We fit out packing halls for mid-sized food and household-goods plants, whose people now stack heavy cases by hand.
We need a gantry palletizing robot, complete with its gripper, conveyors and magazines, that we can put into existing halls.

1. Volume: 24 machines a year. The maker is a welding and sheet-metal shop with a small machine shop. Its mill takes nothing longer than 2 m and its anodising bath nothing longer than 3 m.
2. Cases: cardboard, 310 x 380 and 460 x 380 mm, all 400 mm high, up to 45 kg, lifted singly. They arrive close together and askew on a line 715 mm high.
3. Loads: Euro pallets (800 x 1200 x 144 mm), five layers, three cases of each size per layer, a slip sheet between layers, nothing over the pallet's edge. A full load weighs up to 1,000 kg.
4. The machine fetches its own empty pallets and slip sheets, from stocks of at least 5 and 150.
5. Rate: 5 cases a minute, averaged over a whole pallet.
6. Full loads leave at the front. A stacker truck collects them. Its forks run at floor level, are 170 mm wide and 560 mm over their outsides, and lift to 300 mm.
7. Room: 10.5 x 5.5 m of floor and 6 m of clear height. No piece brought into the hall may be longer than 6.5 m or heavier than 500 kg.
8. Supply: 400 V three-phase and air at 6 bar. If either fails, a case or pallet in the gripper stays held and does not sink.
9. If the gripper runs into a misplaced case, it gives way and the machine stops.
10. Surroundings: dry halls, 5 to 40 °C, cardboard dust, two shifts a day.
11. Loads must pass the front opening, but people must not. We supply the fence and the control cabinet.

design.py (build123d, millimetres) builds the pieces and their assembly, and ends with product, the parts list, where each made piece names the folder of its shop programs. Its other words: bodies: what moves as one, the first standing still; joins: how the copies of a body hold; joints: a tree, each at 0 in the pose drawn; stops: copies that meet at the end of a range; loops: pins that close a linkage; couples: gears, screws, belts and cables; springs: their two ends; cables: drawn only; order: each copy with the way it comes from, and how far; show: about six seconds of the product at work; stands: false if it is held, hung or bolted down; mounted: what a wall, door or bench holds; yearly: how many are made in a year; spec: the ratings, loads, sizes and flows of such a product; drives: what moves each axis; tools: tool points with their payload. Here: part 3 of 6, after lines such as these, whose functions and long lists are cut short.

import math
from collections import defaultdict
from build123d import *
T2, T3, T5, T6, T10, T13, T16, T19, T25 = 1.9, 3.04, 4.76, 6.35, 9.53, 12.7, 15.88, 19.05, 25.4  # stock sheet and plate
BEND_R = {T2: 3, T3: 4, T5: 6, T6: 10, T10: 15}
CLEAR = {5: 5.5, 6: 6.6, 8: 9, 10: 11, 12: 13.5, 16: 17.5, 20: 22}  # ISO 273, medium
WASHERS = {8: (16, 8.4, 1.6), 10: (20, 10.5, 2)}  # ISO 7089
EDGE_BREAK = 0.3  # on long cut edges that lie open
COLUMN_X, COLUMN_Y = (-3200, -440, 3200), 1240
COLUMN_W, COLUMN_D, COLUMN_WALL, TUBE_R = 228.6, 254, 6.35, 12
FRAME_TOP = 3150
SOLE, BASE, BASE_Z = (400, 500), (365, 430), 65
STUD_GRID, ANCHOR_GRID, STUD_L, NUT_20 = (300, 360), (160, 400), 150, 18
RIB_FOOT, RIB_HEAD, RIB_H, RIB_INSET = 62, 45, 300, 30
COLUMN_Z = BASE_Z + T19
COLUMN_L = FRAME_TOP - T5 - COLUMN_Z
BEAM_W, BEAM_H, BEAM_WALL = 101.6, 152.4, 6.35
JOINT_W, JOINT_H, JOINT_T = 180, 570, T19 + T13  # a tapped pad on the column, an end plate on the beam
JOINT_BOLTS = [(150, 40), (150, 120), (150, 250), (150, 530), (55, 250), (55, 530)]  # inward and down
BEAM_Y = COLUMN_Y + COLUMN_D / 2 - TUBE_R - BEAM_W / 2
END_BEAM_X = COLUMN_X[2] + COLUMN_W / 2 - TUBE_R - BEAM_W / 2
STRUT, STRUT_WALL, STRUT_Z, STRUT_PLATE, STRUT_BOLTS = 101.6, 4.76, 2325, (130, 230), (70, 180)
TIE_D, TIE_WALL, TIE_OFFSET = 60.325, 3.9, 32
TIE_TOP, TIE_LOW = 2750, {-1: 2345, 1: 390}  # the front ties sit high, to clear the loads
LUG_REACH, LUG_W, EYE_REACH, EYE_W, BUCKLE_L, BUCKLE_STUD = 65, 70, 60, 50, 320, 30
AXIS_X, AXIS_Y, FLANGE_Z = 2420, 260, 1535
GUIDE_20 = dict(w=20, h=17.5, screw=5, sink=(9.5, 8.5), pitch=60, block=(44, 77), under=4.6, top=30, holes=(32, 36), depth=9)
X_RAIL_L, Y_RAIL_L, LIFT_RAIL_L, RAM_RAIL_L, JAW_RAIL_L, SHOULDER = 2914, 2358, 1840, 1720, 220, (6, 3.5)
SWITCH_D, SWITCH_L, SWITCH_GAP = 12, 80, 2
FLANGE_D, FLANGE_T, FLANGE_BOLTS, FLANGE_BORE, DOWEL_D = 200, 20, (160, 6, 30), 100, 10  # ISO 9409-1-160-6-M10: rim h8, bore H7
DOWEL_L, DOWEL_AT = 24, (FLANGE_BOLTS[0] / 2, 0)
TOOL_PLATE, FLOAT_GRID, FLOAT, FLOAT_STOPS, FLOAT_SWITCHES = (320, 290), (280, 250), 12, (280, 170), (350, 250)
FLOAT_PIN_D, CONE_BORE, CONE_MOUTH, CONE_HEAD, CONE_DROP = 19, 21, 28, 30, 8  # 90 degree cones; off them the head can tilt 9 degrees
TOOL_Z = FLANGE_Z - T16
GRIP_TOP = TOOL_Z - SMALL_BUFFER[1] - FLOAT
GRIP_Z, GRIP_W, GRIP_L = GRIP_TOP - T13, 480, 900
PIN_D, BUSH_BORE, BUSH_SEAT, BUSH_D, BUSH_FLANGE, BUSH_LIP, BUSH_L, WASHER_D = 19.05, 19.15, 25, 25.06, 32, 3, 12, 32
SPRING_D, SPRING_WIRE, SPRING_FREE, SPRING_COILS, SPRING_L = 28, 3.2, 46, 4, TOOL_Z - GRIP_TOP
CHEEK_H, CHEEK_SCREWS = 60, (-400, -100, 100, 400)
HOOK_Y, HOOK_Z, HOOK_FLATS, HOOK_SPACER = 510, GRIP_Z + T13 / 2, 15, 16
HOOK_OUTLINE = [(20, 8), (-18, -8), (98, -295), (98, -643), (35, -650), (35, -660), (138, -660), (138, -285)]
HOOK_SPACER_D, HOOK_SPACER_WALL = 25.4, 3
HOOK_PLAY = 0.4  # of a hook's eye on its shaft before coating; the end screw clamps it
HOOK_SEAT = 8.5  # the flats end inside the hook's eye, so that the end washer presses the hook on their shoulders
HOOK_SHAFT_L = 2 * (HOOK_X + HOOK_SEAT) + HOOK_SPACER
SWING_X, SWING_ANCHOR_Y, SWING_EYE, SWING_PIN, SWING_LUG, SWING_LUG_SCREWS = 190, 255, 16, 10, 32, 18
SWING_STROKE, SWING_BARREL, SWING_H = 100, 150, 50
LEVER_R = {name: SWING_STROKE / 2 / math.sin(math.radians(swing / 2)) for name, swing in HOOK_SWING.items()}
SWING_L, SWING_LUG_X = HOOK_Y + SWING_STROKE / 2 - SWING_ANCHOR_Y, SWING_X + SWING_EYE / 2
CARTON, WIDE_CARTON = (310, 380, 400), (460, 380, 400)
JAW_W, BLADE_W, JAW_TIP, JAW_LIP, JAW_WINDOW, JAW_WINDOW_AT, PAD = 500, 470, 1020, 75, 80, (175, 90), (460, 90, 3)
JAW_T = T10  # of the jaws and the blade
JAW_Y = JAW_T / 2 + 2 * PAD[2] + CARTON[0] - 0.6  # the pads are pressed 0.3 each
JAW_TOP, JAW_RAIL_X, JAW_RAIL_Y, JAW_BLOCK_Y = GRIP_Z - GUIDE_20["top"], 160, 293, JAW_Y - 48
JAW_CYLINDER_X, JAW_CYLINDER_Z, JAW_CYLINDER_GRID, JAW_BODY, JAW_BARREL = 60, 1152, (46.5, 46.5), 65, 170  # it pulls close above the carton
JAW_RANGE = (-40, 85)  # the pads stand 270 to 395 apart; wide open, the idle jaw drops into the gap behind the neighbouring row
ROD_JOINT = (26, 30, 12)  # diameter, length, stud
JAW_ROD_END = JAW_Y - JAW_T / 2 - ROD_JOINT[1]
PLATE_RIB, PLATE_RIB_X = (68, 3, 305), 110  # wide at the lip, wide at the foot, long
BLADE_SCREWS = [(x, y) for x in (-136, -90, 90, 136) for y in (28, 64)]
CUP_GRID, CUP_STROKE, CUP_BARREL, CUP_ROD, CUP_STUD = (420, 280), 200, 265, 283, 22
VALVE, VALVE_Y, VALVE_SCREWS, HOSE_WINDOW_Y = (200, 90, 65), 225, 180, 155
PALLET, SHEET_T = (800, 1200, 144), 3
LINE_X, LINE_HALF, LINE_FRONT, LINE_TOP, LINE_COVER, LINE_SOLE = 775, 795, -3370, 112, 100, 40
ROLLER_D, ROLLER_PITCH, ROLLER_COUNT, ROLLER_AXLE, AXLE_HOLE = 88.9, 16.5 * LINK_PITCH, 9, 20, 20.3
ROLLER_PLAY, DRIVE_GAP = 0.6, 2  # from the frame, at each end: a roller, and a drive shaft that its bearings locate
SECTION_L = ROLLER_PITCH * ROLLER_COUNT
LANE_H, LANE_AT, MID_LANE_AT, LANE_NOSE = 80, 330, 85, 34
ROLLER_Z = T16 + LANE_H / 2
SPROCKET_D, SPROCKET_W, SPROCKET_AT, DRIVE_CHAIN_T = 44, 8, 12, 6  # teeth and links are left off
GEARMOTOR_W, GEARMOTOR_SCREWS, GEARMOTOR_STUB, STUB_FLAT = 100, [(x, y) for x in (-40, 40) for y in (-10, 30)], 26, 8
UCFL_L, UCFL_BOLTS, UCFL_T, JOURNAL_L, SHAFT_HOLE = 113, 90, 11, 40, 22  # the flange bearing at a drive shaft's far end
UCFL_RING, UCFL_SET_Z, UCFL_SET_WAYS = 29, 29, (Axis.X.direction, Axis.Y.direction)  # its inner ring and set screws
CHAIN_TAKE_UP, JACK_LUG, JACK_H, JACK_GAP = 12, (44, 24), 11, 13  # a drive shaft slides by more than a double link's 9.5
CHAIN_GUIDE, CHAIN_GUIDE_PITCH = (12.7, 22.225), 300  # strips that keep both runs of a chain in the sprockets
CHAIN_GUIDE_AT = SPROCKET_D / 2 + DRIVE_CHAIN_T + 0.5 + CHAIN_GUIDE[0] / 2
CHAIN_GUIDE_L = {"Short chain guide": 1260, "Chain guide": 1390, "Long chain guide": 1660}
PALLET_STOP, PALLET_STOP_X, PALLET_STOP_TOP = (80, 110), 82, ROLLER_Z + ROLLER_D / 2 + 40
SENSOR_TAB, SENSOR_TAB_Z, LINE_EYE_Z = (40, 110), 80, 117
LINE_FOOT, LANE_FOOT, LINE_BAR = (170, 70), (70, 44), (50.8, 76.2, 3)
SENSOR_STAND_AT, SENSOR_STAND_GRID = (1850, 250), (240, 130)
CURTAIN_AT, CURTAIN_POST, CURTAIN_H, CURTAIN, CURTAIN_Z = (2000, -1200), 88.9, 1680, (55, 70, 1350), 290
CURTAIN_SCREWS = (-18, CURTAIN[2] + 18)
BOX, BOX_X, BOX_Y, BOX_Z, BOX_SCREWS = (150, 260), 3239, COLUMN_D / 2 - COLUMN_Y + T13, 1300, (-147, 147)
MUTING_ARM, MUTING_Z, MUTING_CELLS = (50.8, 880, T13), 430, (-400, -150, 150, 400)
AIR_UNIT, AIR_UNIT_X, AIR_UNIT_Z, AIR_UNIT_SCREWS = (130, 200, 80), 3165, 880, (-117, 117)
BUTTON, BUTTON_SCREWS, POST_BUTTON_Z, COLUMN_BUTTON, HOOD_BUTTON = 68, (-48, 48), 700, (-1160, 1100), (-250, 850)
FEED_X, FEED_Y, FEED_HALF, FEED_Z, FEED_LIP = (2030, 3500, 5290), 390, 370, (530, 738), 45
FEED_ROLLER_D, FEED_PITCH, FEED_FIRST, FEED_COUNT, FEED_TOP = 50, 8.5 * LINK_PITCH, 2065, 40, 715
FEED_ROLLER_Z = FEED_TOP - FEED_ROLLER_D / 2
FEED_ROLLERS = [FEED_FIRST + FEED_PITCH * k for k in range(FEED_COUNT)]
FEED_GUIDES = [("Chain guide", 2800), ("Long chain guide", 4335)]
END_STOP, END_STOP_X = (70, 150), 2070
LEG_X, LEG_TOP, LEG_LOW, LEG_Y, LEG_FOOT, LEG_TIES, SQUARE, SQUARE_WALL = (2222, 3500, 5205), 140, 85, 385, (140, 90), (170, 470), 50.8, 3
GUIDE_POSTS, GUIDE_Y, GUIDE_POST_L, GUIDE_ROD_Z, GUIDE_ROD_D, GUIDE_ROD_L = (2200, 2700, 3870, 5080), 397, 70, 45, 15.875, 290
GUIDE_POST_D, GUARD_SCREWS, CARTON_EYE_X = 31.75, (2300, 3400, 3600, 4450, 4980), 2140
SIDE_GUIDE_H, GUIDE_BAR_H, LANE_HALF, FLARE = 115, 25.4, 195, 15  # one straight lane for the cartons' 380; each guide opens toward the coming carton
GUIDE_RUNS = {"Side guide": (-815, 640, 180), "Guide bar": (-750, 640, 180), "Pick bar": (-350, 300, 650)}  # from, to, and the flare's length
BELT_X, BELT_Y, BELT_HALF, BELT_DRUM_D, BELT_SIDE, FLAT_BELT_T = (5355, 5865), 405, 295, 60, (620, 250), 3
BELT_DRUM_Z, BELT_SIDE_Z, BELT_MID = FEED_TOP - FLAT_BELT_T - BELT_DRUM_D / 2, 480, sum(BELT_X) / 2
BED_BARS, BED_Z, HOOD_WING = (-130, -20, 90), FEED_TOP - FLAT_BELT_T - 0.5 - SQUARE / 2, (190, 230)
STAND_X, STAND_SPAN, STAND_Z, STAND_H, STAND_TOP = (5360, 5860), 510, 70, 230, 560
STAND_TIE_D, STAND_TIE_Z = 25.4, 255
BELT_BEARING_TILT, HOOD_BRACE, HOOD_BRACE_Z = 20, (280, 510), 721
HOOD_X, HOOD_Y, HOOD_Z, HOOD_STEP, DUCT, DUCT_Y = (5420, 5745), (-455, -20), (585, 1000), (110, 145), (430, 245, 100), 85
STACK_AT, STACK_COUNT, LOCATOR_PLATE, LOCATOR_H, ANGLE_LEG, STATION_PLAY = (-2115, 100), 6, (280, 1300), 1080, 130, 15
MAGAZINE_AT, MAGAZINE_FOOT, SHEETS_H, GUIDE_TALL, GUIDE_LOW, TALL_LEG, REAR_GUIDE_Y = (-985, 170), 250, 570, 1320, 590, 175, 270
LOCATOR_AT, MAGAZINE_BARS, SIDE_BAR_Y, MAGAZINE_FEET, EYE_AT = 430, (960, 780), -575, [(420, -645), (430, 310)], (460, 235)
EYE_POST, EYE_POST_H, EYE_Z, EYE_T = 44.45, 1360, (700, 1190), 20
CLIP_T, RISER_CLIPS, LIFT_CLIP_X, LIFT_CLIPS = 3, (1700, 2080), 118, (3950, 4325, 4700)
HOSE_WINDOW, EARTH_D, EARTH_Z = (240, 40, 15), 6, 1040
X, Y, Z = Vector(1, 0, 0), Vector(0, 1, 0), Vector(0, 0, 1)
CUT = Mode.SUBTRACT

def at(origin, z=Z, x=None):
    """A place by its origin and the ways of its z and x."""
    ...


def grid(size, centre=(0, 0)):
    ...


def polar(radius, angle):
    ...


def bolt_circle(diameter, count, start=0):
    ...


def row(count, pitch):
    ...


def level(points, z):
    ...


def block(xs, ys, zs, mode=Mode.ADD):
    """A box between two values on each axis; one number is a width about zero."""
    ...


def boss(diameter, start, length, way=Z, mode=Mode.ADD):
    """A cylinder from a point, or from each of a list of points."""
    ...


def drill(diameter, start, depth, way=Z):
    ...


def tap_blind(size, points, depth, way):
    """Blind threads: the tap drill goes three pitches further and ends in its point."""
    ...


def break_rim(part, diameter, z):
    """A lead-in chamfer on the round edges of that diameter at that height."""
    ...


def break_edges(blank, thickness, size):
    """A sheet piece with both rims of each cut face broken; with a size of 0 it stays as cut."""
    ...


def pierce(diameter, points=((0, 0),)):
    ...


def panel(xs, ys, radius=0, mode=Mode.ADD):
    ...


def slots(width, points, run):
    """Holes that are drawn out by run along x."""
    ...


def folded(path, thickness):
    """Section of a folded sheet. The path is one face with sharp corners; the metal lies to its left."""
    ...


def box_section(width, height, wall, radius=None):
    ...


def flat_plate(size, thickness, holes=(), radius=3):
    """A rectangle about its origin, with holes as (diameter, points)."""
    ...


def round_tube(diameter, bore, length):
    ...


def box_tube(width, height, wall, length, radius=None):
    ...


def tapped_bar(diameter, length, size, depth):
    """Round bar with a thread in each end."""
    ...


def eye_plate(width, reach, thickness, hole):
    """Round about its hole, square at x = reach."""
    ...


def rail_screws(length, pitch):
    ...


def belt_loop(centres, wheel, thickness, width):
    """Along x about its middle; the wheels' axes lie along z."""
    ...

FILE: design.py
def make_float_pin():
    """The gripper hangs on its cone; z = 0 is the deck's underside."""
    apex, top, head, shank = CONE_MOUTH / 2 - BUSH_LIP, TOOL_Z - GRIP_Z, CONE_HEAD / 2, FLOAT_PIN_D / 2
    with BuildPart() as pin:
        with BuildSketch(Plane.XZ):
            Polygon((0, -CONE_DROP), (head, -CONE_DROP), (head, apex - head), (shank, apex - shank), (shank, top), (0, top), align=None)
        revolve(axis=Axis.Z)
        tap_blind(8, [(0, 0, -CONE_DROP)], 18, Z)
        tap_blind(8, [(0, 0, top)], 18, -Z)
    return pin.part


def make_float_seat():
    """Pressed into the deck from below. It centres on its pin's cone, and is free of the pin as soon as it lifts."""
    with BuildPart() as seat:
        boss(BUSH_FLANGE, (0, 0, 0), BUSH_LIP)
        boss(BUSH_D, (0, 0, 0), T13, -Z)
        break_rim(seat, BUSH_D, -T13)
        drill(CONE_BORE, (0, 0, -T13), T13 + BUSH_LIP)
        chamfer(seat.edges().group_by(Axis.Z)[-1].sort_by(SortBy.RADIUS)[0], (CONE_MOUTH - CONE_BORE) / 2)
    return seat.part


def make_end_washer():
    return round_tube(WASHER_D, CLEAR[8], T5)


def make_float_keeper():
    """Ties two pins under the deck. A collision switch sees each of its tails, and loses it when that corner of the gripper lifts."""
    return flat_plate((FLOAT_SWITCHES[0] + 26, WASHER_D), T5, [(CLEAR[8], [(x, 0) for x in row(2, FLOAT_GRID[0])])], 8)


def make_bush():
    with BuildPart() as bush:
        boss(BUSH_FLANGE, (0, 0, 0), BUSH_LIP)
        boss(BUSH_D, (0, 0, 0), BUSH_L, -Z)
        chamfer(bush.edges().sort_by(Axis.Z)[0], 0.5)
        drill(BUSH_BORE, (0, 0, -BUSH_L), BUSH_L + BUSH_LIP)
    return bush.part


def make_float_spring():
    """A coil spring, 46 free and 37 fitted, which presses with 150 N; drawn as the tube that it fills"""
    return round_tube(SPRING_D, SPRING_D - 2 * SPRING_WIRE, SPRING_L)


def both_ends(points):
    """The points, and the same turned half round."""
    return [(side * x, side * y) for side in (1, -1) for x, y in points]


def make_gripper_deck(edge=EDGE_BREAK):
    with BuildPart() as deck:
        with BuildSketch():
            Rectangle(GRIP_W, GRIP_L)
            with Locations(*both_ends([(0, 360)])):
                RectangleRounded(240, 120, 15, mode=CUT)
            with Locations(*both_ends([(0, HOSE_WINDOW_Y)])):
                RectangleRounded(*HOSE_WINDOW, mode=CUT)
            pierce(BUSH_SEAT, grid(FLOAT_GRID))
            pierce(5, both_ends([(x, JAW_RAIL_Y + y) for x in (-JAW_RAIL_X, JAW_RAIL_X) for y in rail_screws(JAW_RAIL_L, GUIDE_20["pitch"])]))
            pierce(CLEAR[5], both_ends([(SWING_LUG_X + T16 / 2, SWING_ANCHOR_Y + y) for y in row(2, SWING_LUG_SCREWS)]))
            pierce(6, BLADE_SCREWS + grid(FLOAT_STOPS) + grid((VALVE_SCREWS, 2 * VALVE_Y)))
            pierce(CUP_STUD, grid(CUP_GRID))
            pierce(SWITCH_D, grid(FLOAT_SWITCHES))
        extrude(amount=T13)
        for side in (-1, 1):
            tap_blind(6, [(side * GRIP_W / 2, y, T13 / 2) for y in CHEEK_SCREWS], 15, X * -side)
    return break_edges(deck.part, T13, edge)


def make_gripper_cheek(edge=EDGE_BREAK):
    with BuildPart() as cheek:
        with BuildSketch():
            SlotCenterToCenter(2 * HOOK_Y, CHEEK_H)
            pierce(BUSH_SEAT, both_ends([(HOOK_Y, 0)]))
            pierce(CLEAR[6], [(y, 0) for y in CHEEK_SCREWS])
        extrude(amount=T13)
    return break_edges(cheek.part, T13, edge)


def grip_plate(width, height, lip_holes, face_holes):
    """Hangs from z = 0 with its gripping face on y = 0 and its lip toward -y."""
    with BuildPart() as plate:
        extrude(Plane.YZ * folded([(JAW_T, -height), (JAW_T, 0), (-JAW_LIP, 0)], JAW_T), width / 2, both=True)
        fillet(plate.edges().filter_by(Axis.Y).group_by(Axis.Z)[0], 8)
        drill(JAW_WINDOW, [(side * JAW_WINDOW_AT[0], 0, JAW_WINDOW_AT[1] - height) for side in (-1, 1)], JAW_T, Y)
        drill(lip_holes[0], level(lip_holes[1], 0), JAW_T, -Z)
        drill(face_holes[0], [(x, 0, z + JAW_CYLINDER_Z - JAW_TIP - height) for x, z in face_holes[1]], JAW_T, Y)
    return plate.part

def make_jaw(edge=EDGE_BREAK):
    screws = [p for side in (-1, 1) for p in grid(GUIDE_20["holes"], (side * JAW_RAIL_X, JAW_BLOCK_Y - JAW_Y))]
    return break_edges(grip_plate(JAW_W, JAW_TOP - JAW_TIP, (CLEAR[5], screws), (CLEAR[8], [(JAW_CYLINDER_X, 0)])), JAW_T, edge)


def make_centre_blade(edge=EDGE_BREAK):
    screws = [(x, -y + JAW_T / 2) for x, y in BLADE_SCREWS]
    return break_edges(grip_plate(BLADE_W, GRIP_Z - JAW_TIP, (CLEAR[6], screws), (CLEAR[8], both_ends(grid(JAW_CYLINDER_GRID, (JAW_CYLINDER_X, 0))))), JAW_T, edge)


def make_plate_rib():
    """Welded under the lip of a jaw or of the blade; it tapers out above the carton, and its corner clears the bend."""
    top, foot, length = PLATE_RIB
    with BuildPart() as rib:
        with BuildSketch():
            Polygon((BEND_R[JAW_T], 0), (top, 0), (foot, length), (0, length), (0, BEND_R[JAW_T]), align=None)
        extrude(amount=T6)
    return rib.part


def make_jaw_pad():
    with BuildPart() as pad:
        with BuildSketch():
            RectangleRounded(*PAD[:2], 8)
            pierce(JAW_WINDOW, [(side * JAW_WINDOW_AT[0], JAW_WINDOW_AT[1] - PAD[1] / 2) for side in (-1, 1)])
        extrude(amount=PAD[2])
    return pad.part


def make_jaw_cylinder():
    """ISO 21287, bore 50; along z from its rear face."""
    with BuildPart() as barrel:
        with BuildSketch():
            RectangleRounded(JAW_BODY, JAW_BODY, 8)
        extrude(amount=JAW_BARREL)
        drill(50.1, (0, 0, 14), JAW_RANGE[1] - JAW_RANGE[0] + 16)
        drill(16.1, (0, 0, 14), JAW_BARREL)
        drill(8, level(grid(JAW_CYLINDER_GRID), 0), 16)
    return barrel.part


def make_jaw_piston():
    start = 14 - JAW_RANGE[0]
    with BuildPart() as piston:
        boss(50, (0, 0, start), 16)
        boss(16, (0, 0, start), JAW_ROD_END - start)
        drill(10, (0, 0, JAW_ROD_END), 16, -Z)
    return piston.part


def make_rod_joint():
    """A floating joint, so that the rod only pulls; it is drawn in one with its ball"""
    diameter, length, stud = ROD_JOINT
    with BuildPart() as joint:
        with BuildSketch():
            RegularPolygon(8.5, 6, major_radius=False)
        extrude(amount=8)
        boss(diameter, (0, 0, 8), length - 8)
        boss(10, (0, 0, 0), stud, -Z)
        drill(8, (0, 0, length), 12, -Z)
    return joint.part


def make_hook(edge=EDGE_BREAK):
    """Drawn as it hangs when it holds a pallet."""
    with BuildPart() as hook:
        with BuildSketch() as outline:
            Polygon(*HOOK_OUTLINE, align=None)
            for corner, radius in ((2, 40), (3, 6), (6, 15), (7, 70)):
                fillet(outline.vertices().sort_by_distance(HOOK_OUTLINE[corner])[0], radius)
            Circle(28)
        extrude(amount=T10)
        with BuildSketch():
            Circle((PIN_D + HOOK_PLAY) / 2)
            Rectangle(2 * PIN_D, HOOK_FLATS + HOOK_PLAY, mode=Mode.INTERSECT)
        extrude(amount=T10, mode=CUT)
    return break_edges(hook.part, T10, edge)


def make_hook_shaft():
    with BuildPart() as shaft:
        add(tapped_bar(PIN_D, HOOK_SHAFT_L, 8, 18))
        for z in ((0, HOOK_SEAT), (HOOK_SHAFT_L - HOOK_SEAT, HOOK_SHAFT_L)):
            for side in (-1, 1):
                block(PIN_D, (side * HOOK_FLATS / 2, side * PIN_D), z, CUT)
    return shaft.part


def make_hook_spacer():
    return round_tube(HOOK_SPACER_D, HOOK_SPACER_D - 2 * HOOK_SPACER_WALL, HOOK_SPACER)


def hook_lever(radius):
    with BuildPart() as lever:
        with BuildSketch():
            Circle(21)
            with Locations((radius / 2, 0)):
                SlotCenterToCenter(radius, 30)
            pierce(PIN_D + 0.15)
            pierce(8, [(radius, 0)])
        extrude(amount=T16)
    return lever.part


def make_hook_lever():
    return hook_lever(LEVER_R["rear"])


def make_long_hook_lever():
    return hook_lever(LEVER_R["front"])


def make_cylinder_lug():
    reach = HOOK_Z + SWING_H - GRIP_TOP
    with BuildPart() as lug:
        add(eye_plate(SWING_LUG, reach, T16, 8))
        tap_blind(5, [(reach, y, T16 / 2) for y in row(2, SWING_LUG_SCREWS)], 14, -X)
    return lug.part


def make_hook_cylinder():
    """Bore 40; along x from the eye at its rear, whose pin lies along z."""
    with BuildPart() as barrel:
        boss(46, (20, 0, 0), SWING_BARREL, X)
        boss(24, (20 + SWING_BARREL, 0, 0), 12, X)
        with BuildSketch():
            Circle(11)
            panel((0, 22), (-11, 11))
            pierce(SWING_PIN + 0.05)
        extrude(amount=SWING_EYE / 2 - 0.1, both=True)
        drill(40.1, (35, 0, 0), SWING_STROKE + 15, X)
        drill(12.1, (35, 0, 0), SWING_BARREL, X)
    return barrel.part


def make_hook_piston():
    start = 35 + SWING_STROKE
    with BuildPart() as piston:
        boss(40, (start, 0, 0), 15, X)
        boss(12, (start, 0, 0), SWING_L - start - 8, X)
        with BuildSketch(Pos(SWING_L, 0)):
            Circle(12)
            pierce(SWING_PIN + 0.05)
        extrude(amount=SWING_EYE / 2 - 0.1, both=True)
    return piston.part


def make_shoulder_screw():
    """ISO 7379; the shoulder seats on z = 0."""
    with BuildPart() as screw:
        boss(8, (0, 0, 0), 13, -Z)
        boss(SWING_PIN, (0, 0, 0), SWING_EYE)
        boss(16, (0, 0, SWING_EYE), 7)
        hex_socket(5, SWING_EYE + 7, 4)
    return screw.part


def make_cup_cylinder():
    """ISO 6432, bore 20; it hangs from its rear stud."""
    with BuildPart() as barrel:
        boss(CUP_STUD, (0, 0, 0), 20)
        boss(22, (0, 0, 0), CUP_BARREL, -Z)
        boss(28, [(0, 0, 0), (0, 0, 25 - CUP_BARREL)], 25, -Z)
        drill(20.1, (0, 0, -25), CUP_STROKE + 12, -Z)
        drill(8.1, (0, 0, -25), CUP_BARREL, -Z)
    return barrel.part


def make_cup_piston():
    with BuildPart() as piston:
        boss(20, (0, 0, -25), 12, -Z)
        boss(8, (0, 0, -25), CUP_ROD - 25, -Z)
    return piston.part


def make_suction_cup():
    with BuildPart() as cup:
        with BuildSketch(Plane.XZ):
            Polygon((4, 10), (9, 10), (9, -6), (17, -11), (11, -16), (22, -25), (20, -25), (0, -14), (0, -1), (4, -1), align=None)
        revolve(axis=Axis.Z)
    return cup.part


def manifold(slices, pitch, height):
    with BuildPart() as unit:
        block(*VALVE[:2], (0, 8))
        block(slices * pitch + 10, VALVE[1], (8, 28))
        with Locations(*((x, 0, (height + 28) / 2) for x in row(slices, pitch))):
            Box(pitch - 2, VALVE[1] - 10, height - 28)
        drill(CLEAR[6], [(x, 0, 0) for x in row(2, VALVE_SCREWS)], 8)
    return unit.part


def make_valve_terminal():
    return manifold(8, 18, VALVE[2])


def make_vacuum_ejector():
    return manifold(2, 50, VALVE[2])


# ---------------------------------------------------------------- pallet conveyor
def guide_screws(piece, middle=0):
    """Along a conveyor's side, and up from its axles."""
    return [(middle + x, y) for x in rail_screws(CHAIN_GUIDE_L[piece], CHAIN_GUIDE_PITCH) for y in (-CHAIN_GUIDE_AT, CHAIN_GUIDE_AT)]


def chain_guide(piece):
    """Along x about its middle; it stands out from the web at z = 0."""
    length = CHAIN_GUIDE_L[piece]
    with BuildPart() as strip:
        block(length, CHAIN_GUIDE[0], (0, CHAIN_GUIDE[1]))
        drill(5, [(x, 0, 0) for x in rail_screws(length, CHAIN_GUIDE_PITCH)], CHAIN_GUIDE[1])
    return strip.part


def make_short_chain_guide():
    return chain_guide("Short chain guide")


def make_chain_guide():
    return chain_guide("Chain guide")


def make_long_chain_guide():
    return chain_guide("Long chain guide")


def take_up_slots(motor):
    """About a drive shaft, for it and for the screws of its gearmotor or its bearing; the chain tightens toward +x."""
    with BuildSketch() as holes:
        slots(SHAFT_HOLE, [(0, 0)], CHAIN_TAKE_UP)
        slots(*((CLEAR[8], GEARMOTOR_SCREWS) if motor else (CLEAR[10], bolt_circle(UCFL_BOLTS, 2))), CHAIN_TAKE_UP)
    return holes.sketch


def line_guide(drive):
    """The chain guide of a side, and its middle; it stops short of a drive shaft."""
    piece = "Short chain guide" if drive else "Chain guide"
    return piece, drive * (CHAIN_GUIDE_L[piece] - CHAIN_GUIDE_L["Chain guide"]) / 2


def conveyor_side(drive):
    """Along y about its middle; the web's outer face is x = 0 and the flanges point to -x. drive is the end with the drive shaft, or 0."""
    axles = row(ROLLER_COUNT, ROLLER_PITCH)[:: drive or 1]
    with BuildPart() as side:
        extrude(Plane.XZ * folded([(-LINE_SOLE, T6), (0, T6), (0, LINE_TOP), (-LINE_COVER, LINE_TOP)], T3), SECTION_L / 2 - 0.5, both=True)
        if drive:
            extrude(at((0, axles.pop(), ROLLER_Z), X, Y * drive) * take_up_slots(drive == 1), -T3, mode=CUT)
        drill(AXLE_HOLE, [(0, y, ROLLER_Z) for y in axles], T3, -X)
        drill(CLEAR[5], [(0, y, ROLLER_Z + z) for y, z in guide_screws(*line_guide(drive))], T3, -X)
    return side.part


def make_conveyor_side(edge=EDGE_BREAK):
    return break_edges(conveyor_side(0), T3, edge)


def make_conveyor_drive_side(edge=EDGE_BREAK):
    return break_edges(conveyor_side(1), T3, edge)


def make_conveyor_bearing_side(edge=EDGE_BREAK):
    return break_edges(conveyor_side(-1), T3, edge)


def make_jack_lug():
    """Its foot is notched, to stand astride the end of a roller's axle."""
    foot = -JACK_LUG[1] / 2
    with BuildPart() as lug:
        add(flat_plate(JACK_LUG, T13, [(8, [(0, foot + JACK_H)])], 1))
        block(ROLLER_AXLE + 2, (foot, foot + 4), (0, T13), CUT)
    return lug.part


def make_sensor_tab():
    return flat_plate(SENSOR_TAB, T6, [(SWITCH_D, [(0, LINE_EYE_Z - SENSOR_TAB_Z)])], 6)


def make_pallet_stop():
    return flat_plate(PALLET_STOP, T10, radius=8)


def make_conveyor_foot():
    return flat_plate(LINE_FOOT, T6, [(CLEAR[12], [(LINE_FOOT[0] / 2 - 25, 0)])])


def make_lane_foot():
    return flat_plate(LANE_FOOT, T16, [(CLEAR[10], [(LANE_FOOT[0] / 2 - 20, 0)])])


def lane_rail(reach):
    """Along y from the conveyor's front end, about the axles' height; its nose turns toward +x."""
    path = [(0, SECTION_L - 20), (0, LANE_NOSE - T6), (LANE_NOSE, -T6), (reach, -T6)]
    with BuildPart() as rail:
        extrude(folded(path, T6), LANE_H / 2, both=True)
        drill(AXLE_HOLE, [(0, SECTION_L / 2 + y, 0) for y in row(ROLLER_COUNT, ROLLER_PITCH)], T6, X)
    return rail.part


def make_outer_lane_rail(edge=EDGE_BREAK):
    return break_edges(lane_rail(LINE_HALF - LANE_AT), T6, edge)


def make_middle_lane_rail(edge=EDGE_BREAK):
    return break_edges(lane_rail(MID_LANE_AT - 0.5), T6, edge)


def make_conveyor_end_bar():
    return box_tube(*LINE_BAR, 2 * LINE_HALF)


def make_end_bar_cap():
    return flat_plate(LINE_BAR[:2], T3, radius=2 * LINE_BAR[2])


def roller_shell(diameter, between, sprockets):
    """Along z from the inner face of one frame to that of the other; sprockets: 0, 1 or 2 ends."""
    ends = [SPROCKET_AT + SPROCKET_W + 6 if k < sprockets else 4 for k in (0, 1)]
    with BuildPart() as shell:
        boss(diameter, (0, 0, ends[0]), between - sum(ends))
        for z, way in [(SPROCKET_AT, Z), (between - SPROCKET_AT, -Z)][:sprockets]:
            boss(SPROCKET_D, (0, 0, z), SPROCKET_W, way)
        boss(ROLLER_AXLE + 8, (0, 0, ROLLER_PLAY), between - 2 * ROLLER_PLAY)
        boss(ROLLER_AXLE, (0, 0, -T6), between + 2 * T6)
    return shell.part


def make_pallet_roller():
    return roller_shell(ROLLER_D, 2 * (LINE_HALF - T3), 2)


def make_lane_roller():
    return roller_shell(ROLLER_D, LINE_HALF - T3 - LANE_AT - T6, 1)


def make_middle_roller():
    return roller_shell(ROLLER_D, 2 * (MID_LANE_AT - T6), 0)


def make_pallet_drive_chain():
    return belt_loop(3 * SECTION_L - ROLLER_PITCH, SPROCKET_D, DRIVE_CHAIN_T, SPROCKET_W)


def with_socket(shell, between):
    """The roller's first end takes the gearmotor's shaft, and is driven by its flat; its far journal runs in a flange bearing."""
    with BuildPart() as roller:
        add(shell)
        drill(ROLLER_AXLE + 8, [(0, 0, 0), (0, 0, between - DRIVE_GAP)], DRIVE_GAP)
        boss(ROLLER_AXLE, (0, 0, between - DRIVE_GAP), JOURNAL_L + DRIVE_GAP)
        drill(ROLLER_AXLE, (0, 0, -T6), GEARMOTOR_STUB + T6)
        block((STUB_FLAT, ROLLER_AXLE / 2), 14, (6, GEARMOTOR_STUB))
    return roller.part


def make_flange_bearing():
    """UCFL 204; its foot is z = 0 and its bolts lie along x."""
    with BuildPart() as housing:
        with BuildSketch():
            SlotOverall(UCFL_L, 26)
            Ellipse(46, 30)
            pierce(12, bolt_circle(UCFL_BOLTS, 2))
        extrude(amount=UCFL_T)
        boss(56, (0, 0, 0), 25.5)
        drill(UCFL_RING + 0.1, (0, 0, 0), 25.5)
        drill(40.1, (0, 0, 7.95), 14.1)
    return housing.part


def make_flange_bearing_ring():
    """The extended inner ring, with the threads of its two set screws."""
    with BuildPart() as ring:
        boss(UCFL_RING, (0, 0, 2.3), 31)
        boss(40, (0, 0, 8), 14)
        drill(ROLLER_AXLE, (0, 0, 0), 34)
        for way in UCFL_SET_WAYS:
            drill(6, (0, 0, UCFL_SET_Z), UCFL_RING, way)
    return ring.part


def make_sprocket_shaft():
    between = 2 * (LINE_HALF - T3)
    return with_socket(roller_shell(ROLLER_AXLE + 14, between, 2), between)


def make_gearmotor():
    """The flange is z = 0, the shaft points to -z, and the motor lies above it toward +y."""
    with BuildPart() as unit:
        with BuildSketch():
            panel((-GEARMOTOR_W / 2, GEARMOTOR_W / 2), (-24, 115), 12)
        extrude(amount=95)
        with BuildSketch(Pos(0, 60, 95)):
            Circle(54)
            with PolarLocations(54, 16):
                Rectangle(12, 8, mode=CUT)
        extrude(amount=140)
        boss(110, (0, 60, 235), 50)
        drill(8, level(GEARMOTOR_SCREWS, 0), 18)
        drill(ROLLER_AXLE + 0.1, (0, 0, 0), 20)
        drill(36.1, (0, 0, 19.95), 50.1)
    return unit.part


def make_gearmotor_shaft():
    with BuildPart() as shaft:
        boss(36, (0, 0, 20), 50)
        boss(ROLLER_AXLE, (0, 0, 20), 20 + GEARMOTOR_STUB, -Z)
        boss(ROLLER_AXLE + 0.02, (0, 0, 0), GEARMOTOR_STUB, -Z)
        block((STUB_FLAT, ROLLER_AXLE), ROLLER_AXLE, (-GEARMOTOR_STUB, -8), CUT)
    return shaft.part


def make_sensor_stand_plate():
    return flat_plate((SENSOR_STAND_GRID[0] + 60, SENSOR_STAND_GRID[1] + 40), T10, [(8, grid(SENSOR_STAND_GRID)), (CLEAR[12], both_ends([(70, 0)]))])


def make_pallet_sensor_stand():
    with BuildPart() as stand:
        for x in row(2, SENSOR_STAND_GRID[0]):
            block((x - 15, x + 15), SENSOR_STAND_GRID[1] + 24, (0, 12))
            block((x - 15, x + 15), SENSOR_STAND_GRID[1] - 24, (0, 145))
        boss(30, [(-300, y, 125) for y in (-34, 34)], 500, X)
        block((-350, -300), 120, (105, 165))
        drill(CLEAR[8], level(grid(SENSOR_STAND_GRID), 0), 12)
    return stand.part


def make_curtain_post():
    with BuildPart() as post:
        extrude(box_section(CURTAIN_POST, CURTAIN_POST, T6), CURTAIN_H)
        drill(6, [(-CURTAIN_POST / 2, 0, CURTAIN_Z - T10 + z) for z in CURTAIN_SCREWS], T6, X)
        drill(6, [(CURTAIN_POST / 2, 0, POST_BUTTON_Z - T10 + z) for z in BUTTON_SCREWS], T6, -X)
    return post.part


def make_curtain_foot():
    return flat_plate((220, 220), T10, [(CLEAR[12], grid((170, 170))), (40, [(0, 0)])])


def make_curtain_cap():
    return flat_plate((CURTAIN_POST, CURTAIN_POST), T3, radius=2 * T6)


def make_muting_arm():
    with BuildPart() as arm:
        block(*MUTING_ARM[:2], (0, MUTING_ARM[2]))
        drill(5, [(0, y, 0) for y in MUTING_CELLS], MUTING_ARM[2])
    return arm.part


def make_light_curtain():
    """Its back is x = 0 and its window looks along +x."""
    with BuildPart() as bar:
        with BuildSketch():
            panel((0, CURTAIN[0]), (-CURTAIN[1] / 2, CURTAIN[1] / 2), 10)
        extrude(amount=CURTAIN[2])
        block((CURTAIN[0] - 1, CURTAIN[0]), 24, (30, CURTAIN[2] - 30), CUT)
        block((0, 4), 30, (CURTAIN_SCREWS[0] - 12, CURTAIN_SCREWS[1] + 12))
        drill(CLEAR[6], [(0, 0, z) for z in CURTAIN_SCREWS], 4, X)
    return bar.part


# ---------------------------------------------------------------- infeed
def feed_side(section, side):
    """Along x from its section's start, in the frame's z; the web's inner face is y = 0 and the flanges point the way of side."""
    x0, x1 = FEED_X[section : section + 2]
    path = [(side * FEED_LIP, FEED_Z[1]), (0, FEED_Z[1]), (0, FEED_Z[0]), (side * FEED_LIP, FEED_Z[0])][::side]
    with BuildPart() as channel:
        extrude(Plane.YZ * folded(path, T3), x1 - x0)
        drill(AXLE_HOLE, [(x - x0, 0, FEED_ROLLER_Z) for x in FEED_ROLLERS[:-1] if x0 < x < x1], T3, Y * side)
        drill(CLEAR[8], [(x - x0, side * (GUIDE_Y - FEED_HALF), FEED_Z[1]) for x in (END_STOP_X, *GUIDE_POSTS, *GUARD_SCREWS * (side == 1)) if x0 < x < x1], T3, -Z)
        if side == 1:
            drill(CLEAR[5], [(x - x0, 0, FEED_ROLLER_Z + z) for x, z in guide_screws(*FEED_GUIDES[section])], T3, Y)
        if section == 1:
            extrude(at((FEED_ROLLERS[-1] - x0, 0, FEED_ROLLER_Z), Y * side, X) * take_up_slots(side == 1), T3, mode=CUT)
    return channel.part


def make_pick_side_front(edge=EDGE_BREAK):
    return break_edges(feed_side(0, -1), T3, edge)


def make_pick_side_rear(edge=EDGE_BREAK):
    return break_edges(feed_side(0, 1), T3, edge)


def make_feed_side_front(edge=EDGE_BREAK):
    return break_edges(feed_side(1, -1), T3, edge)


def make_feed_side_rear(edge=EDGE_BREAK):
    return break_edges(feed_side(1, 1), T3, edge)


def chain_guard(x0, x1):
    """Lies on the rear side's flange and covers the sprockets; notched for the guide posts"""
    y = GUIDE_Y - FEED_HALF
    with BuildPart() as guard:
        with BuildSketch():
            panel((1, x1 - x0), (-FEED_LIP, FEED_LIP), 4)
            with Locations(*((x - x0, FEED_LIP) for x in GUIDE_POSTS if x0 < x < x1)):
                RectangleRounded(GUIDE_POST_D + 4, 2 * (FEED_LIP - y) + GUIDE_POST_D + 4, 8, mode=CUT)
            pierce(CLEAR[8], [(x - x0, y) for x in GUARD_SCREWS if x0 < x < x1])
        extrude(amount=T2)
    return guard.part


def make_pick_guard(edge=EDGE_BREAK):
    return break_edges(chain_guard(FEED_X[0] + END_STOP[0], FEED_X[1]), T2, edge)


def make_feed_guard(edge=EDGE_BREAK):
    return break_edges(chain_guard(*FEED_X[1:]), T2, edge)


def make_earth_pad():
    return flat_plate((25, 25), T13, [(6, [(0, 0)])])


def make_feed_roller():
    return roller_shell(FEED_ROLLER_D, 2 * FEED_HALF, 1)


def make_feed_drive_roller():
    return with_socket(make_feed_roller(), 2 * FEED_HALF)


def make_feed_drive_chain():
    return belt_loop(FEED_ROLLERS[-1] - FEED_FIRST, SPROCKET_D, DRIVE_CHAIN_T, SPROCKET_W)


def make_feed_leg(edge=EDGE_BREAK):
    """A tapered blade, drawn in the frame's heights."""
    with BuildPart() as leg:
        with BuildSketch():
            side = [(LEG_LOW / 2, T6), (LEG_TOP / 2, FEED_Z[0] - 120), (LEG_TOP / 2, FEED_Z[0])]
            Polygon(*side, *((-x, z) for x, z in side[::-1]), align=None)
            pierce(CLEAR[10], [(0, z) for z in LEG_TIES])
        extrude(amount=T10)
    return break_edges(leg.part, T10, edge)


def make_leg_foot():
    return flat_plate(LEG_FOOT, T6, [(CLEAR[10], both_ends([(52, 26)]))])


def make_leg_tie():
    return box_tube(SQUARE, SQUARE, SQUARE_WALL, 2 * (LEG_Y - T10 - T13))


def make_tie_plug():
    return flat_plate((SQUARE, SQUARE), T13, [(10, [(0, 0)])], 2 * SQUARE_WALL)


def make_end_stop(edge=EDGE_BREAK):
    """Closes the infeed's end; its shelf lies on the side frames at z = 0 and stops the cartons."""
    with BuildPart() as stop:
        extrude(Plane.XZ * folded([(-8, -END_STOP[1]), (-8, 0), (END_STOP[0], 0)], T5), FEED_HALF + FEED_LIP, both=True)
        drill(CLEAR[8], [(END_STOP_X - FEED_X[0], y, 0) for y in (-GUIDE_Y, GUIDE_Y)], T5)
    return break_edges(stop.part, T5, edge)


def make_guide_post():
    with BuildPart() as post:
        boss(GUIDE_POST_D, (0, 0, 0), GUIDE_POST_L)
        tap_blind(8, [(0, 0, 0)], 20, Z)
        drill(math.ceil(GUIDE_ROD_D), (0, -GUIDE_POST_D / 2, GUIDE_ROD_Z), GUIDE_POST_D, Y)
        drill(8, (0, 0, GUIDE_ROD_Z), GUIDE_POST_L)
    return post.part


def make_star_knob():
    """DIN 6336; its tip is z = 0."""
    with BuildPart() as knob:
        boss(8, (0, 0, 0), 25)
        boss(18, (0, 0, 25), 14)
        with BuildSketch(Plane.XY.offset(39)):
            Circle(25)
            pierce(14, bolt_circle(56, 7))
        extrude(amount=14)
    return knob.part


def make_guide_rod():
    with BuildPart() as rod:
        boss(GUIDE_ROD_D, (0, 0, 0), GUIDE_ROD_L)
    return rod.part


def flared_guide(piece, height):
    """Along x from between its two rods; the cartons slide on y = 0."""
    start, end, flare = GUIDE_RUNS[piece]
    run, out = polar(flare, FLARE)
    with BuildPart() as guide:
        extrude(folded([(start, 0), (end, 0), (end + run, out)], T6), height / 2, both=True)
    return guide.part


def make_side_guide(edge=EDGE_BREAK):
    return break_edges(flared_guide("Side guide", SIDE_GUIDE_H), T6, edge)


def make_guide_bar(edge=EDGE_BREAK):
    return break_edges(flared_guide("Guide bar", GUIDE_BAR_H), T6, edge)


def make_pick_bar(edge=EDGE_BREAK):
    with BuildPart() as bar:
        add(flared_guide("Pick bar", GUIDE_BAR_H))
        drill(SWITCH_D, (CARTON_EYE_X - sum(GUIDE_POSTS[:2]) / 2, 0, 0), T6, Y)
    return break_edges(bar.part, T6, edge)


def belt_side(diameter, screws):
    """About its middle; the screws stand about the drive drum."""
    mid = BELT_SIDE_Z + BELT_SIDE[1] / 2
    drive, tail = [(x - BELT_MID, BELT_DRUM_Z - mid) for x in BELT_X]
    holes = [(SHAFT_HOLE, [drive]), (AXLE_HOLE, [tail]), (diameter, [(drive[0] + x, drive[1] + z) for x, z in screws])]
    return flat_plate(BELT_SIDE, T6, [*holes, (CLEAR[10], [(x, BED_Z - mid) for x in BED_BARS])], 10)


def make_belt_side(edge=EDGE_BREAK):
    return break_edges(belt_side(CLEAR[8], GEARMOTOR_SCREWS), T6, edge)


def make_belt_bearing_side(edge=EDGE_BREAK):
    return break_edges(belt_side(CLEAR[10], bolt_circle(UCFL_BOLTS, 2, -BELT_BEARING_TILT)), T6, edge)


def make_bed_bar():
    return box_tube(SQUARE, SQUARE, SQUARE_WALL, 2 * (BELT_HALF - T13))


def make_tail_drum():
    """Two rims keep the belt on its track."""
    with BuildPart() as drum:
        add(roller_shell(BELT_DRUM_D, 2 * BELT_HALF, 0))
        boss(BELT_DRUM_D + 2 * FLAT_BELT_T, [(0, 0, 4), (0, 0, 2 * BELT_HALF - 9.8)], 5.8)
    return drum.part


def make_drive_drum():
    return with_socket(make_tail_drum(), 2 * BELT_HALF)


def make_spacing_belt():
    return belt_loop(BELT_X[1] - BELT_X[0], BELT_DRUM_D, FLAT_BELT_T, 2 * BELT_HALF - 20)


def make_stand_arch(edge=EDGE_BREAK):
    half = STAND_SPAN / 2
    with BuildPart() as arch:
        with BuildSketch():
            with BuildLine():
                ThreePointArc((-half - 18, 30), (0, STAND_H), (half + 18, 30))
                ThreePointArc((18 - half, 30), (0, STAND_H - 80), (half - 18, 30))
                for x in (-half, half):
                    Polyline((x - 18, 30), (x - 18, 0), (x + 18, 0), (x + 18, 30))
            make_face()
            panel((-40, 40), (STAND_H - 30, STAND_H + 5))
        extrude(amount=T19)
        tap_blind(10, [(x, 0, T19 / 2) for x in (-half, half)], 22, Y)
    return break_edges(arch.part, T19, edge)


def make_stand_post():
    return box_tube(SQUARE, SQUARE, T6, STAND_TOP - STAND_Z - STAND_H - 5)


def make_stand_tie():
    with BuildPart() as tie:
        boss(STAND_TIE_D, (0, 0, 0), STAND_X[1] - STAND_X[0] - T19)
    return tie.part


def make_square_cap():
    return flat_plate((SQUARE, SQUARE), T3, radius=2 * SQUARE_WALL)


def make_levelling_foot():
    with BuildPart() as foot:
        with BuildSketch(Plane.XZ):
            Polygon((0, 0), (40, 0), (40, 6), (10, 20), (5, 20), (5, STAND_Z + 18), (0, STAND_Z + 18), align=None)
        revolve(axis=Axis.Z)
        with BuildSketch(Plane.XY.offset(STAND_Z)):  # its lock nut
            RegularPolygon(8, 6, major_radius=False)
        extrude(amount=-8)
    return foot.part


def make_drive_hood(edge=EDGE_BREAK):
    """From its left, front, upper corner."""
    width, depth, height = (b - a for a, b in (HOOD_X, HOOD_Y, HOOD_Z))
    with BuildPart() as hood:
        extrude(Plane.YZ * folded([(depth, 0), (0, 0), (0, -height)], T3), width)
        block((width - HOOD_STEP[0], width), (0, T3), (-height, HOOD_STEP[1] - height), CUT)
        block((-HOOD_WING[0], 0), (0, T3), (-height, HOOD_WING[1] - height))
    return break_edges(hood.part, T3, edge)


def make_hood_wall(edge=EDGE_BREAK):
    """Drawn back from the hood's front and down from its top."""
    depth, height = BELT_Y - BELT_HALF - T6 - HOOD_Y[0], HOOD_Z[1] - HOOD_Z[0]
    with BuildPart() as wall:
        with BuildSketch():
            Polygon((0, 0), (depth, 0), (depth, height), (depth - 150, height), (0, height - HOOD_STEP[1]), align=None)
            pierce(CLEAR[6], [(HOOD_BUTTON[0] - HOOD_Y[0], HOOD_Z[1] - HOOD_BUTTON[1] + z) for z in BUTTON_SCREWS])
        extrude(amount=T3)
    return break_edges(wall.part, T3, edge)


def make_hood_brace(edge=EDGE_BREAK):
    """Lies level inside the hood, in the corner between its wall and the belt's side."""
    with BuildPart() as brace:
        with BuildSketch():
            Polygon((0, 0), (HOOD_BRACE[0], 0), (HOOD_BRACE[0], 20), (20, HOOD_BRACE[1]), (0, HOOD_BRACE[1]), align=None)
        extrude(amount=T3)
    return break_edges(brace.part, T3, edge)


def make_sensor_duct(edge=EDGE_BREAK):
    length, width, height = DUCT
    with BuildPart() as duct:
        extrude(Plane.YZ * folded([(0, -height), (0, 0), (-width, 0), (-width, -height)], T3), length)
    return break_edges(duct.part, T3, edge)


# ---------------------------------------------------------------- magazines
def corner_angle(height, leg=ANGLE_LEG):
    """Its inside corner is the origin, and its legs run along +x and +y."""
    with BuildPart() as angle:
        extrude(folded([(leg, 0), (0, 0), (0, leg)], T5), height)
    return angle.part


def make_locator_post(edge=EDGE_BREAK):
    return break_edges(corner_angle(LOCATOR_H), T5, edge)


def make_tall_sheet_guide(edge=EDGE_BREAK):
    return break_edges(corner_angle(GUIDE_TALL, TALL_LEG), T5, edge)


def make_low_sheet_guide(edge=EDGE_BREAK):
    return break_edges(corner_angle(GUIDE_LOW), T5, edge)


def make_locator_plate(edge=EDGE_BREAK):
    return break_edges(flat_plate(LOCATOR_PLATE, T6, [(CLEAR[12], [(90, y) for y in row(3, 450)])], 10), T6, edge)


def make_magazine_foot():
    return flat_plate((MAGAZINE_FOOT, MAGAZINE_FOOT), T6, [(CLEAR[12], grid((MAGAZINE_FOOT - 44, MAGAZINE_FOOT - 44)))], 10)


def make_magazine_front_bar():
    return box_tube(SQUARE, SQUARE, SQUARE_WALL, MAGAZINE_BARS[0])


def make_magazine_side_bar():
    return box_tube(SQUARE, SQUARE, SQUARE_WALL, MAGAZINE_BARS[1])


def make_photocell_post():
    with BuildPart() as post:
        extrude(box_section(EYE_POST, EYE_POST, T6), EYE_POST_H)
        drill(5, [(0, -EYE_POST / 2, z) for z in EYE_Z], T6, Y)
    return post.part


def make_post_cap():
    return flat_plate((EYE_POST, EYE_POST), T3, radius=2 * T6)


def make_photocell():
    with BuildPart() as cell:
        with BuildSketch():
            RectangleRounded(60, 50, 4)
            pierce(CLEAR[5])
        extrude(amount=EYE_T)
        boss(14, (30, 0, EYE_T / 2), 4, X)
    return cell.part


# ---------------------------------------------------------------- the goods
def make_pallet():
    """EN 13698-1."""
    width, length, height = PALLET
    runners = [(-width / 2, 100 - width / 2), (-72.5, 72.5), (width / 2 - 100, width / 2)]
    with BuildPart() as pallet:
        for xs in runners:
            block(xs, length, (0, 22))
        for y in row(3, (length - 145) / 2):
            for xs in runners:
                block(xs, (y - 72.5, y + 72.5), (22, 100))
            block(width, (y - 72.5, y + 72.5), (100, 122))
        for x, board in zip(row(5, (width - 145) / 4), (145, 100, 145, 100, 145)):
            block((x - board / 2, x + board / 2), length, (122, height))
    return pallet.part


def carton(size):
    with BuildPart() as case:
        block(size[0], size[1], (0, size[2]))
        chamfer(case.edges(), 3)
    return case.part


def make_carton():
    return carton(CARTON)


def make_wide_carton():
    return carton(WIDE_CARTON)


def make_slip_sheet():
    return flat_plate(PALLET[:2], SHEET_T)


def make_sheet_stack():
    return flat_plate(PALLET[:2], SHEETS_H)


# ---------------------------------------------------------------- fasteners
def hex_socket(across, top, depth):
    with BuildSketch(Plane.XY.offset(top)) as socket:
        RegularPolygon(across / 2, 6, major_radius=False)
    extrude(socket.sketch, -depth, mode=CUT)


def make_cap_screw(size, length):
    """ISO 4762."""
    head, key = {5: (8.5, 4), 6: (10, 5), 8: (13, 6), 10: (16, 8), 12: (18, 10)}[size]
    with BuildPart() as screw:
        boss(size, (0, 0, 0), length, -Z)
        boss(head, (0, 0, 0), size)
        hex_socket(key, size, 0.55 * size)
    return screw.part


def make_button_screw(size, length):
    """ISO 7380."""
    head, key, height = *{5: (9.5, 3), 6: (10.5, 4)}[size], 0.55 * size
    with BuildPart() as screw:
        boss(head, (0, 0, 0), height)
        fillet(screw.edges().sort_by(Axis.Z)[-1], 0.8 * height)
        boss(size, (0, 0, 0), length, -Z)
        hex_socket(key, height, 0.6 * height)
    return screw.part

def make_bolt(size, length):
    """ISO 4017."""
    with BuildPart() as bolt:
        with BuildSketch():
            RegularPolygon(0.75 * size, 6, major_radius=False)
        extrude(amount=0.625 * size)
        boss(size, (0, 0, 0), length, -Z)
    return bolt.part


def make_flange_bolt():
    """DIN 6921, M6 x 35."""
    with BuildPart() as bolt:
        with BuildSketch():
            RegularPolygon(5, 6, major_radius=False)
        extrude(amount=6.6)
        boss(14.2, (0, 0, 0), 1.5)
        boss(6, (0, 0, 0), 35, -Z)
    return bolt.part


def hex_nut(size, across, height, collar=0):
    with BuildPart() as nut:
        with BuildSketch():
            RegularPolygon(across / 2, 6, major_radius=False)
        extrude(amount=height)
        if collar:
            boss(0.9 * across, (0, 0, height), collar)
        drill(size, (0, 0, 0), height + collar)
    return nut.part


def make_nut(size):
    """ISO 4032."""
    return hex_nut(size, 1.5 * size, NUT_20)


def make_thin_nut(size):
    """ISO 4035."""
    return hex_nut(size, 1.5 * size, size / 2)


def make_sensor_nut():
    return make_thin_nut(SWITCH_D)


def make_lock_nut(size):
    """ISO 7040."""
    return hex_nut(size, *{5: (8, 4.7), 6: (10, 5.2), 8: (13, 6.8), 10: (16, 8.4)}[size], 0.3 * size)


def make_washer(size):
    return round_tube(*WASHERS[size])


def make_stud(size, length):
    with BuildPart() as stud:
        boss(size, (0, 0, 0), length, -Z)
    return stud.part


def make_set_screw(size, length):
    """ISO 4026."""
    with BuildPart() as screw:
        boss(size, (0, 0, 0), length, -Z)
        chamfer(screw.edges().sort_by(Axis.Z)[0], size / 10)
        with BuildSketch():
            RegularPolygon(size / 4, 6, major_radius=False)
        extrude(amount=-length / 3, mode=CUT)
    return screw.part


def make_dowel():
    """ISO 2338."""
    with BuildPart() as dowel:
        boss(DOWEL_D, (0, 0, 0), DOWEL_L)
        chamfer(dowel.edges().filter_by(GeomType.CIRCLE), 0.5)
    return dowel.part


# ---------------------------------------------------------------- where each copy goes, in the order of fitting
PLACES, BODIES = defaultdict(list), defaultdict(list, frame=[])
JOINS, JOINTS, COUPLES, STOPS, LOOPS, DRIVES, SPRINGS, CABLES, EARTHS, ORDER, MOUNTED = ([] for _ in range(11))
HALF_TURN, FLIP = Rot(0, 0, 180), Rot(180, 0, 0)
ON_AXIS = Pos(AXIS_X, AXIS_Y)


def listed(value):
    return value if isinstance(value, list) else [value]


def lay(origin, x, y, toward, thickness):
    """The place of a flat plate whose drawing lies along x and y, and whose thickness goes toward that way."""
    normal = x.cross(y)
    return at(Vector(origin) + toward * (0 if normal.dot(toward) > 0 else thickness), normal, x)


def place_of(copy):
    piece, _, number = copy.rpartition("-")
    return PLACES[piece][int(number) - 1]


def join(kind, copy, others):
    JOINS.extend([copy, other, kind] for other in listed(others))


class Unit:
    """A sub-assembly: its coordinates, the body that it moves with, and the steps that build it."""

    def __init__(self, frame=Location(), body="frame", steps=ORDER, name=None):
        self.frame, self.body, self.steps, self.name = frame, body, steps, name

    def within(self, frame=Location(), body=None):
        return Unit(self.frame * frame, body or self.body, self.steps, self.name)

    def bench(self, name, frame=Location(), body=None):
        """A group that is built aside."""
        return Unit(self.frame * frame, body or self.body, [], name)

    def point(self, p):
        return [round(v, 3) for v in (self.frame * Pos(Vector(p))).position]

    def way(self, v):
        return [round(c, 6) for c in (self.frame * Pos(v)).position - self.frame.position]

    def copy(self, piece, place=Location(), body=None):
        PLACES[piece].append(self.frame * place)
        BODIES[body or self.body].append(name := f"{piece}-{len(PLACES[piece])}")
        return name

    def step(self, copies, way, travel=300):
        """way: where it comes from; or a list of moves from its place outward; or how it is threaded in."""
        if isinstance(way, str):
            self.steps.append({"put": copies, "in_place": way})
        elif isinstance(way, list):
            self.steps.append({"put": copies, "path": [self.way(move) for move in way]})
        else:
            self.steps.append({"put": copies, "from": self.way(way), "travel": travel} if self.steps else {"put": copies})

    def fit(self, piece, places=Location(), way=Z, travel=300, body=None, **joins):
        copies = [self.copy(piece, place, body) for place in listed(places)]
        self.step(copies, way, travel)
        for kind, others in joins.items():
            for copy in copies:
                join(kind, copy, others)
        return copies if isinstance(places, list) else copies[0]

    def fit_unit(self, parts, way, travel=300):
        """The parts of one bought unit, each as (piece, place, body)."""
        copies = [self.copy(*part) for part in parts]
        self.step(copies, way, travel)
        return copies

    def screws(self, piece, points, way, body=None, aside=None):
        """Screws whose heads bear at the points and look the given way; aside is the move that brings them there."""
        travel = int(piece.rpartition("x")[2]) + 4
        return self.fit(piece, [at(p, way) for p in points], way if aside is None else [way * travel, aside], travel, body)

    def screws_on_washers(self, piece, points, way):
        size = int(piece.partition(" M")[2].partition("x")[0])
        self.fit(f"Washer M{size}", [at(p, way) for p in points], way, 30)
        self.screws(piece, [Vector(p) + way * WASHERS[size][2] for p in points], way)

    def take(self, group, way, travel=300):
        name = f"{group.name} {sum(s.get('group', '').rpartition(' ')[0] == group.name for s in ORDER) + 1}"
        ORDER.append({"group": name, "steps": group.steps})
        self.step(["@" + name], way, travel)

    def joint(self, name, kind, moves, point, axis, span=None, **more):
        JOINTS.append({"name": name, "type": kind, "on": self.body, "moves": moves, "at": self.point(point), "axis": self.way(axis), **({"range": list(span)} if span else {}), **more})


CELL = Unit()


def cap_ends(unit, piece, tube, length):
    """Welds a cap on each end of a tube that runs along the unit's z."""
    unit.fit(piece, FLIP, -Z, 40, weld=tube)
    unit.fit(piece, Pos(0, 0, length), Z, 40, weld=tube)


def tie_pins(bay, side, falling):
    """The upper and the lower pin of a tie; a falling one starts high on the left."""
    left, right = COLUMN_X[bay] + COLUMN_W / 2 + LUG_REACH, COLUMN_X[bay + 1] - COLUMN_W / 2 - LUG_REACH
    y = side * (COLUMN_Y + (TIE_OFFSET if falling else -TIE_OFFSET))
    high, low = (left + JOINT_T, right) if falling else (right - JOINT_T, left)
    return Vector(high, y, TIE_TOP), Vector(low, y, TIE_LOW[side])


def lug_place(pin, root, side):
    return lay(pin + Y * (side * T13 / 2), root, Z, Y * side, T19)


def column_faces(index, side):
    """Where the beams meet a column: the pad's upper outer corner, the beam's way, and the way inward."""
    x = COLUMN_X[index]
    faces = [((x + way * COLUMN_W / 2, side * (BEAM_Y + BEAM_W / 2), FRAME_TOP), X * way, Y * -side) for way in (-1, 1) if 0 <= index + way <= 2]
    if index != 1:
        faces.append((((index - 1) * (END_BEAM_X + BEAM_W / 2), side * (COLUMN_Y - COLUMN_D / 2), FRAME_TOP), Y * -side, X * (1 - index)))
    return faces


def stand_column(index, side):
    x, y = COLUMN_X[index], side * COLUMN_Y
    foot, studs = CELL.within(Pos(x, y)), grid(STUD_GRID)
    MOUNTED.append(foot.fit("Sole plate"))
    foot.fit("Stud M20x150", [Pos(*p, STUD_L + 0.5) for p in studs])
    foot.fit("Thin nut M20", [Pos(*p, T19) for p in studs])
    foot.fit("Nut M20", [Pos(*p, BASE_Z - NUT_20) for p in studs])
    weldment = CELL.bench("column")  # MAG fillet welds throughout
    upright = weldment.within(Pos(x, y))
    tube = upright.fit("Middle column" if index == 1 else "Column", Pos(0, 0, COLUMN_Z) * TURNED[1 if index else -1])
    base = upright.fit("Base plate", Pos(0, 0, BASE_Z), -Z, weld=tube)
    ribs = [lay((i * COLUMN_W / 2, j * (COLUMN_D / 2 - RIB_INSET), COLUMN_Z), X * i, Z, Y * j, T10) for i, j in grid((2, 2))]
    ribs += [lay((i * (COLUMN_W / 2 - RIB_INSET), j * COLUMN_D / 2, COLUMN_Z), Y * j, Z, X * i, T10) for i, j in grid((2, 2))]
    upright.fit("Foot rib", ribs, Z, COLUMN_L, weld=[tube, base])
    upright.fit("Column cap", Pos(0, 0, FRAME_TOP - T5), weld=tube)
    for corner, way, inward in column_faces(index, side):
        weldment.fit("Beam pad", lay(corner, inward, -Z, way, T19), way, weld=tube)
    if index != 1:
        upright.fit("Strut pad", lay((0, -side * COLUMN_D / 2, STRUT_Z), X, Z, Y * -side, T19), Y * -side, weld=tube)
    for bay, falling, root in ((index - 1, True, X), (index, False, -X)):
        if bay in (0, 1):
            weldment.fit("Tie lug", lug_place(tie_pins(bay, side, falling)[1], root, side), -root, weld=tube)
    if (index, side) == (1, 1):  # a spare lug, for a high tie
        weldment.fit("Tie lug", lug_place(tie_pins(0, 1, True)[1] + Z * (TIE_LOW[-1] - TIE_LOW[1]), X, 1), -X, weld=tube)
    if (index, side) == (0, -1):
        weldment.fit("Mounting pad", [at((x + COLUMN_W / 2, COLUMN_BUTTON[0], COLUMN_BUTTON[1] + z), X, Y) for z in BUTTON_SCREWS], X, weld=tube)
    if (index, side) == (1, -1):
        weldment.fit("Mounting pad", [at((x + COLUMN_W / 2, CURTAIN_AT[1], CURTAIN_Z + z), X, Y) for z in CURTAIN_SCREWS], X, weld=tube)
    if (index, side) == (2, -1):
        pads = [(BOX_X, z) for z in (*(BOX_Z + z for z in BOX_SCREWS), *RISER_CLIPS, EARTH_Z)] + [(AIR_UNIT_X, AIR_UNIT_Z + z) for z in AIR_UNIT_SCREWS]
        weldment.fit("Mounting pad", [at((across, y + COLUMN_D / 2, z), Y, X) for across, z in pads], Y, weld=tube)
    CELL.take(weldment, Z)
    foot.fit("Nut M20", [Pos(*p, COLUMN_Z) for p in studs])


def hang_beam(piece, place, faces, gussets):
    """Welds a beam with its end plates and gussets; gives the weldment, its copies and its bolts."""
    weldment = CELL.bench("beam")
    tube, plates, bolts = weldment.fit(piece, place), [], []
    for (corner, way, inward), kind in zip(faces, gussets):
        face = Vector(corner) + way * JOINT_T
        plates.append(weldment.fit("Beam end plate", lay(face, inward, -Z, -way, T13), -way, weld=tube))
        weldment.fit(f"{kind} gusset", lay(face - Z * BEAM_H + inward * TUBE_R, way, -Z, inward, T10), -inward, weld=[tube, plates[-1]])
        bolts.append(([face + inward * a - Z * b for a, b in JOINT_BOLTS], way, inward))
    return weldment, tube, plates, bolts
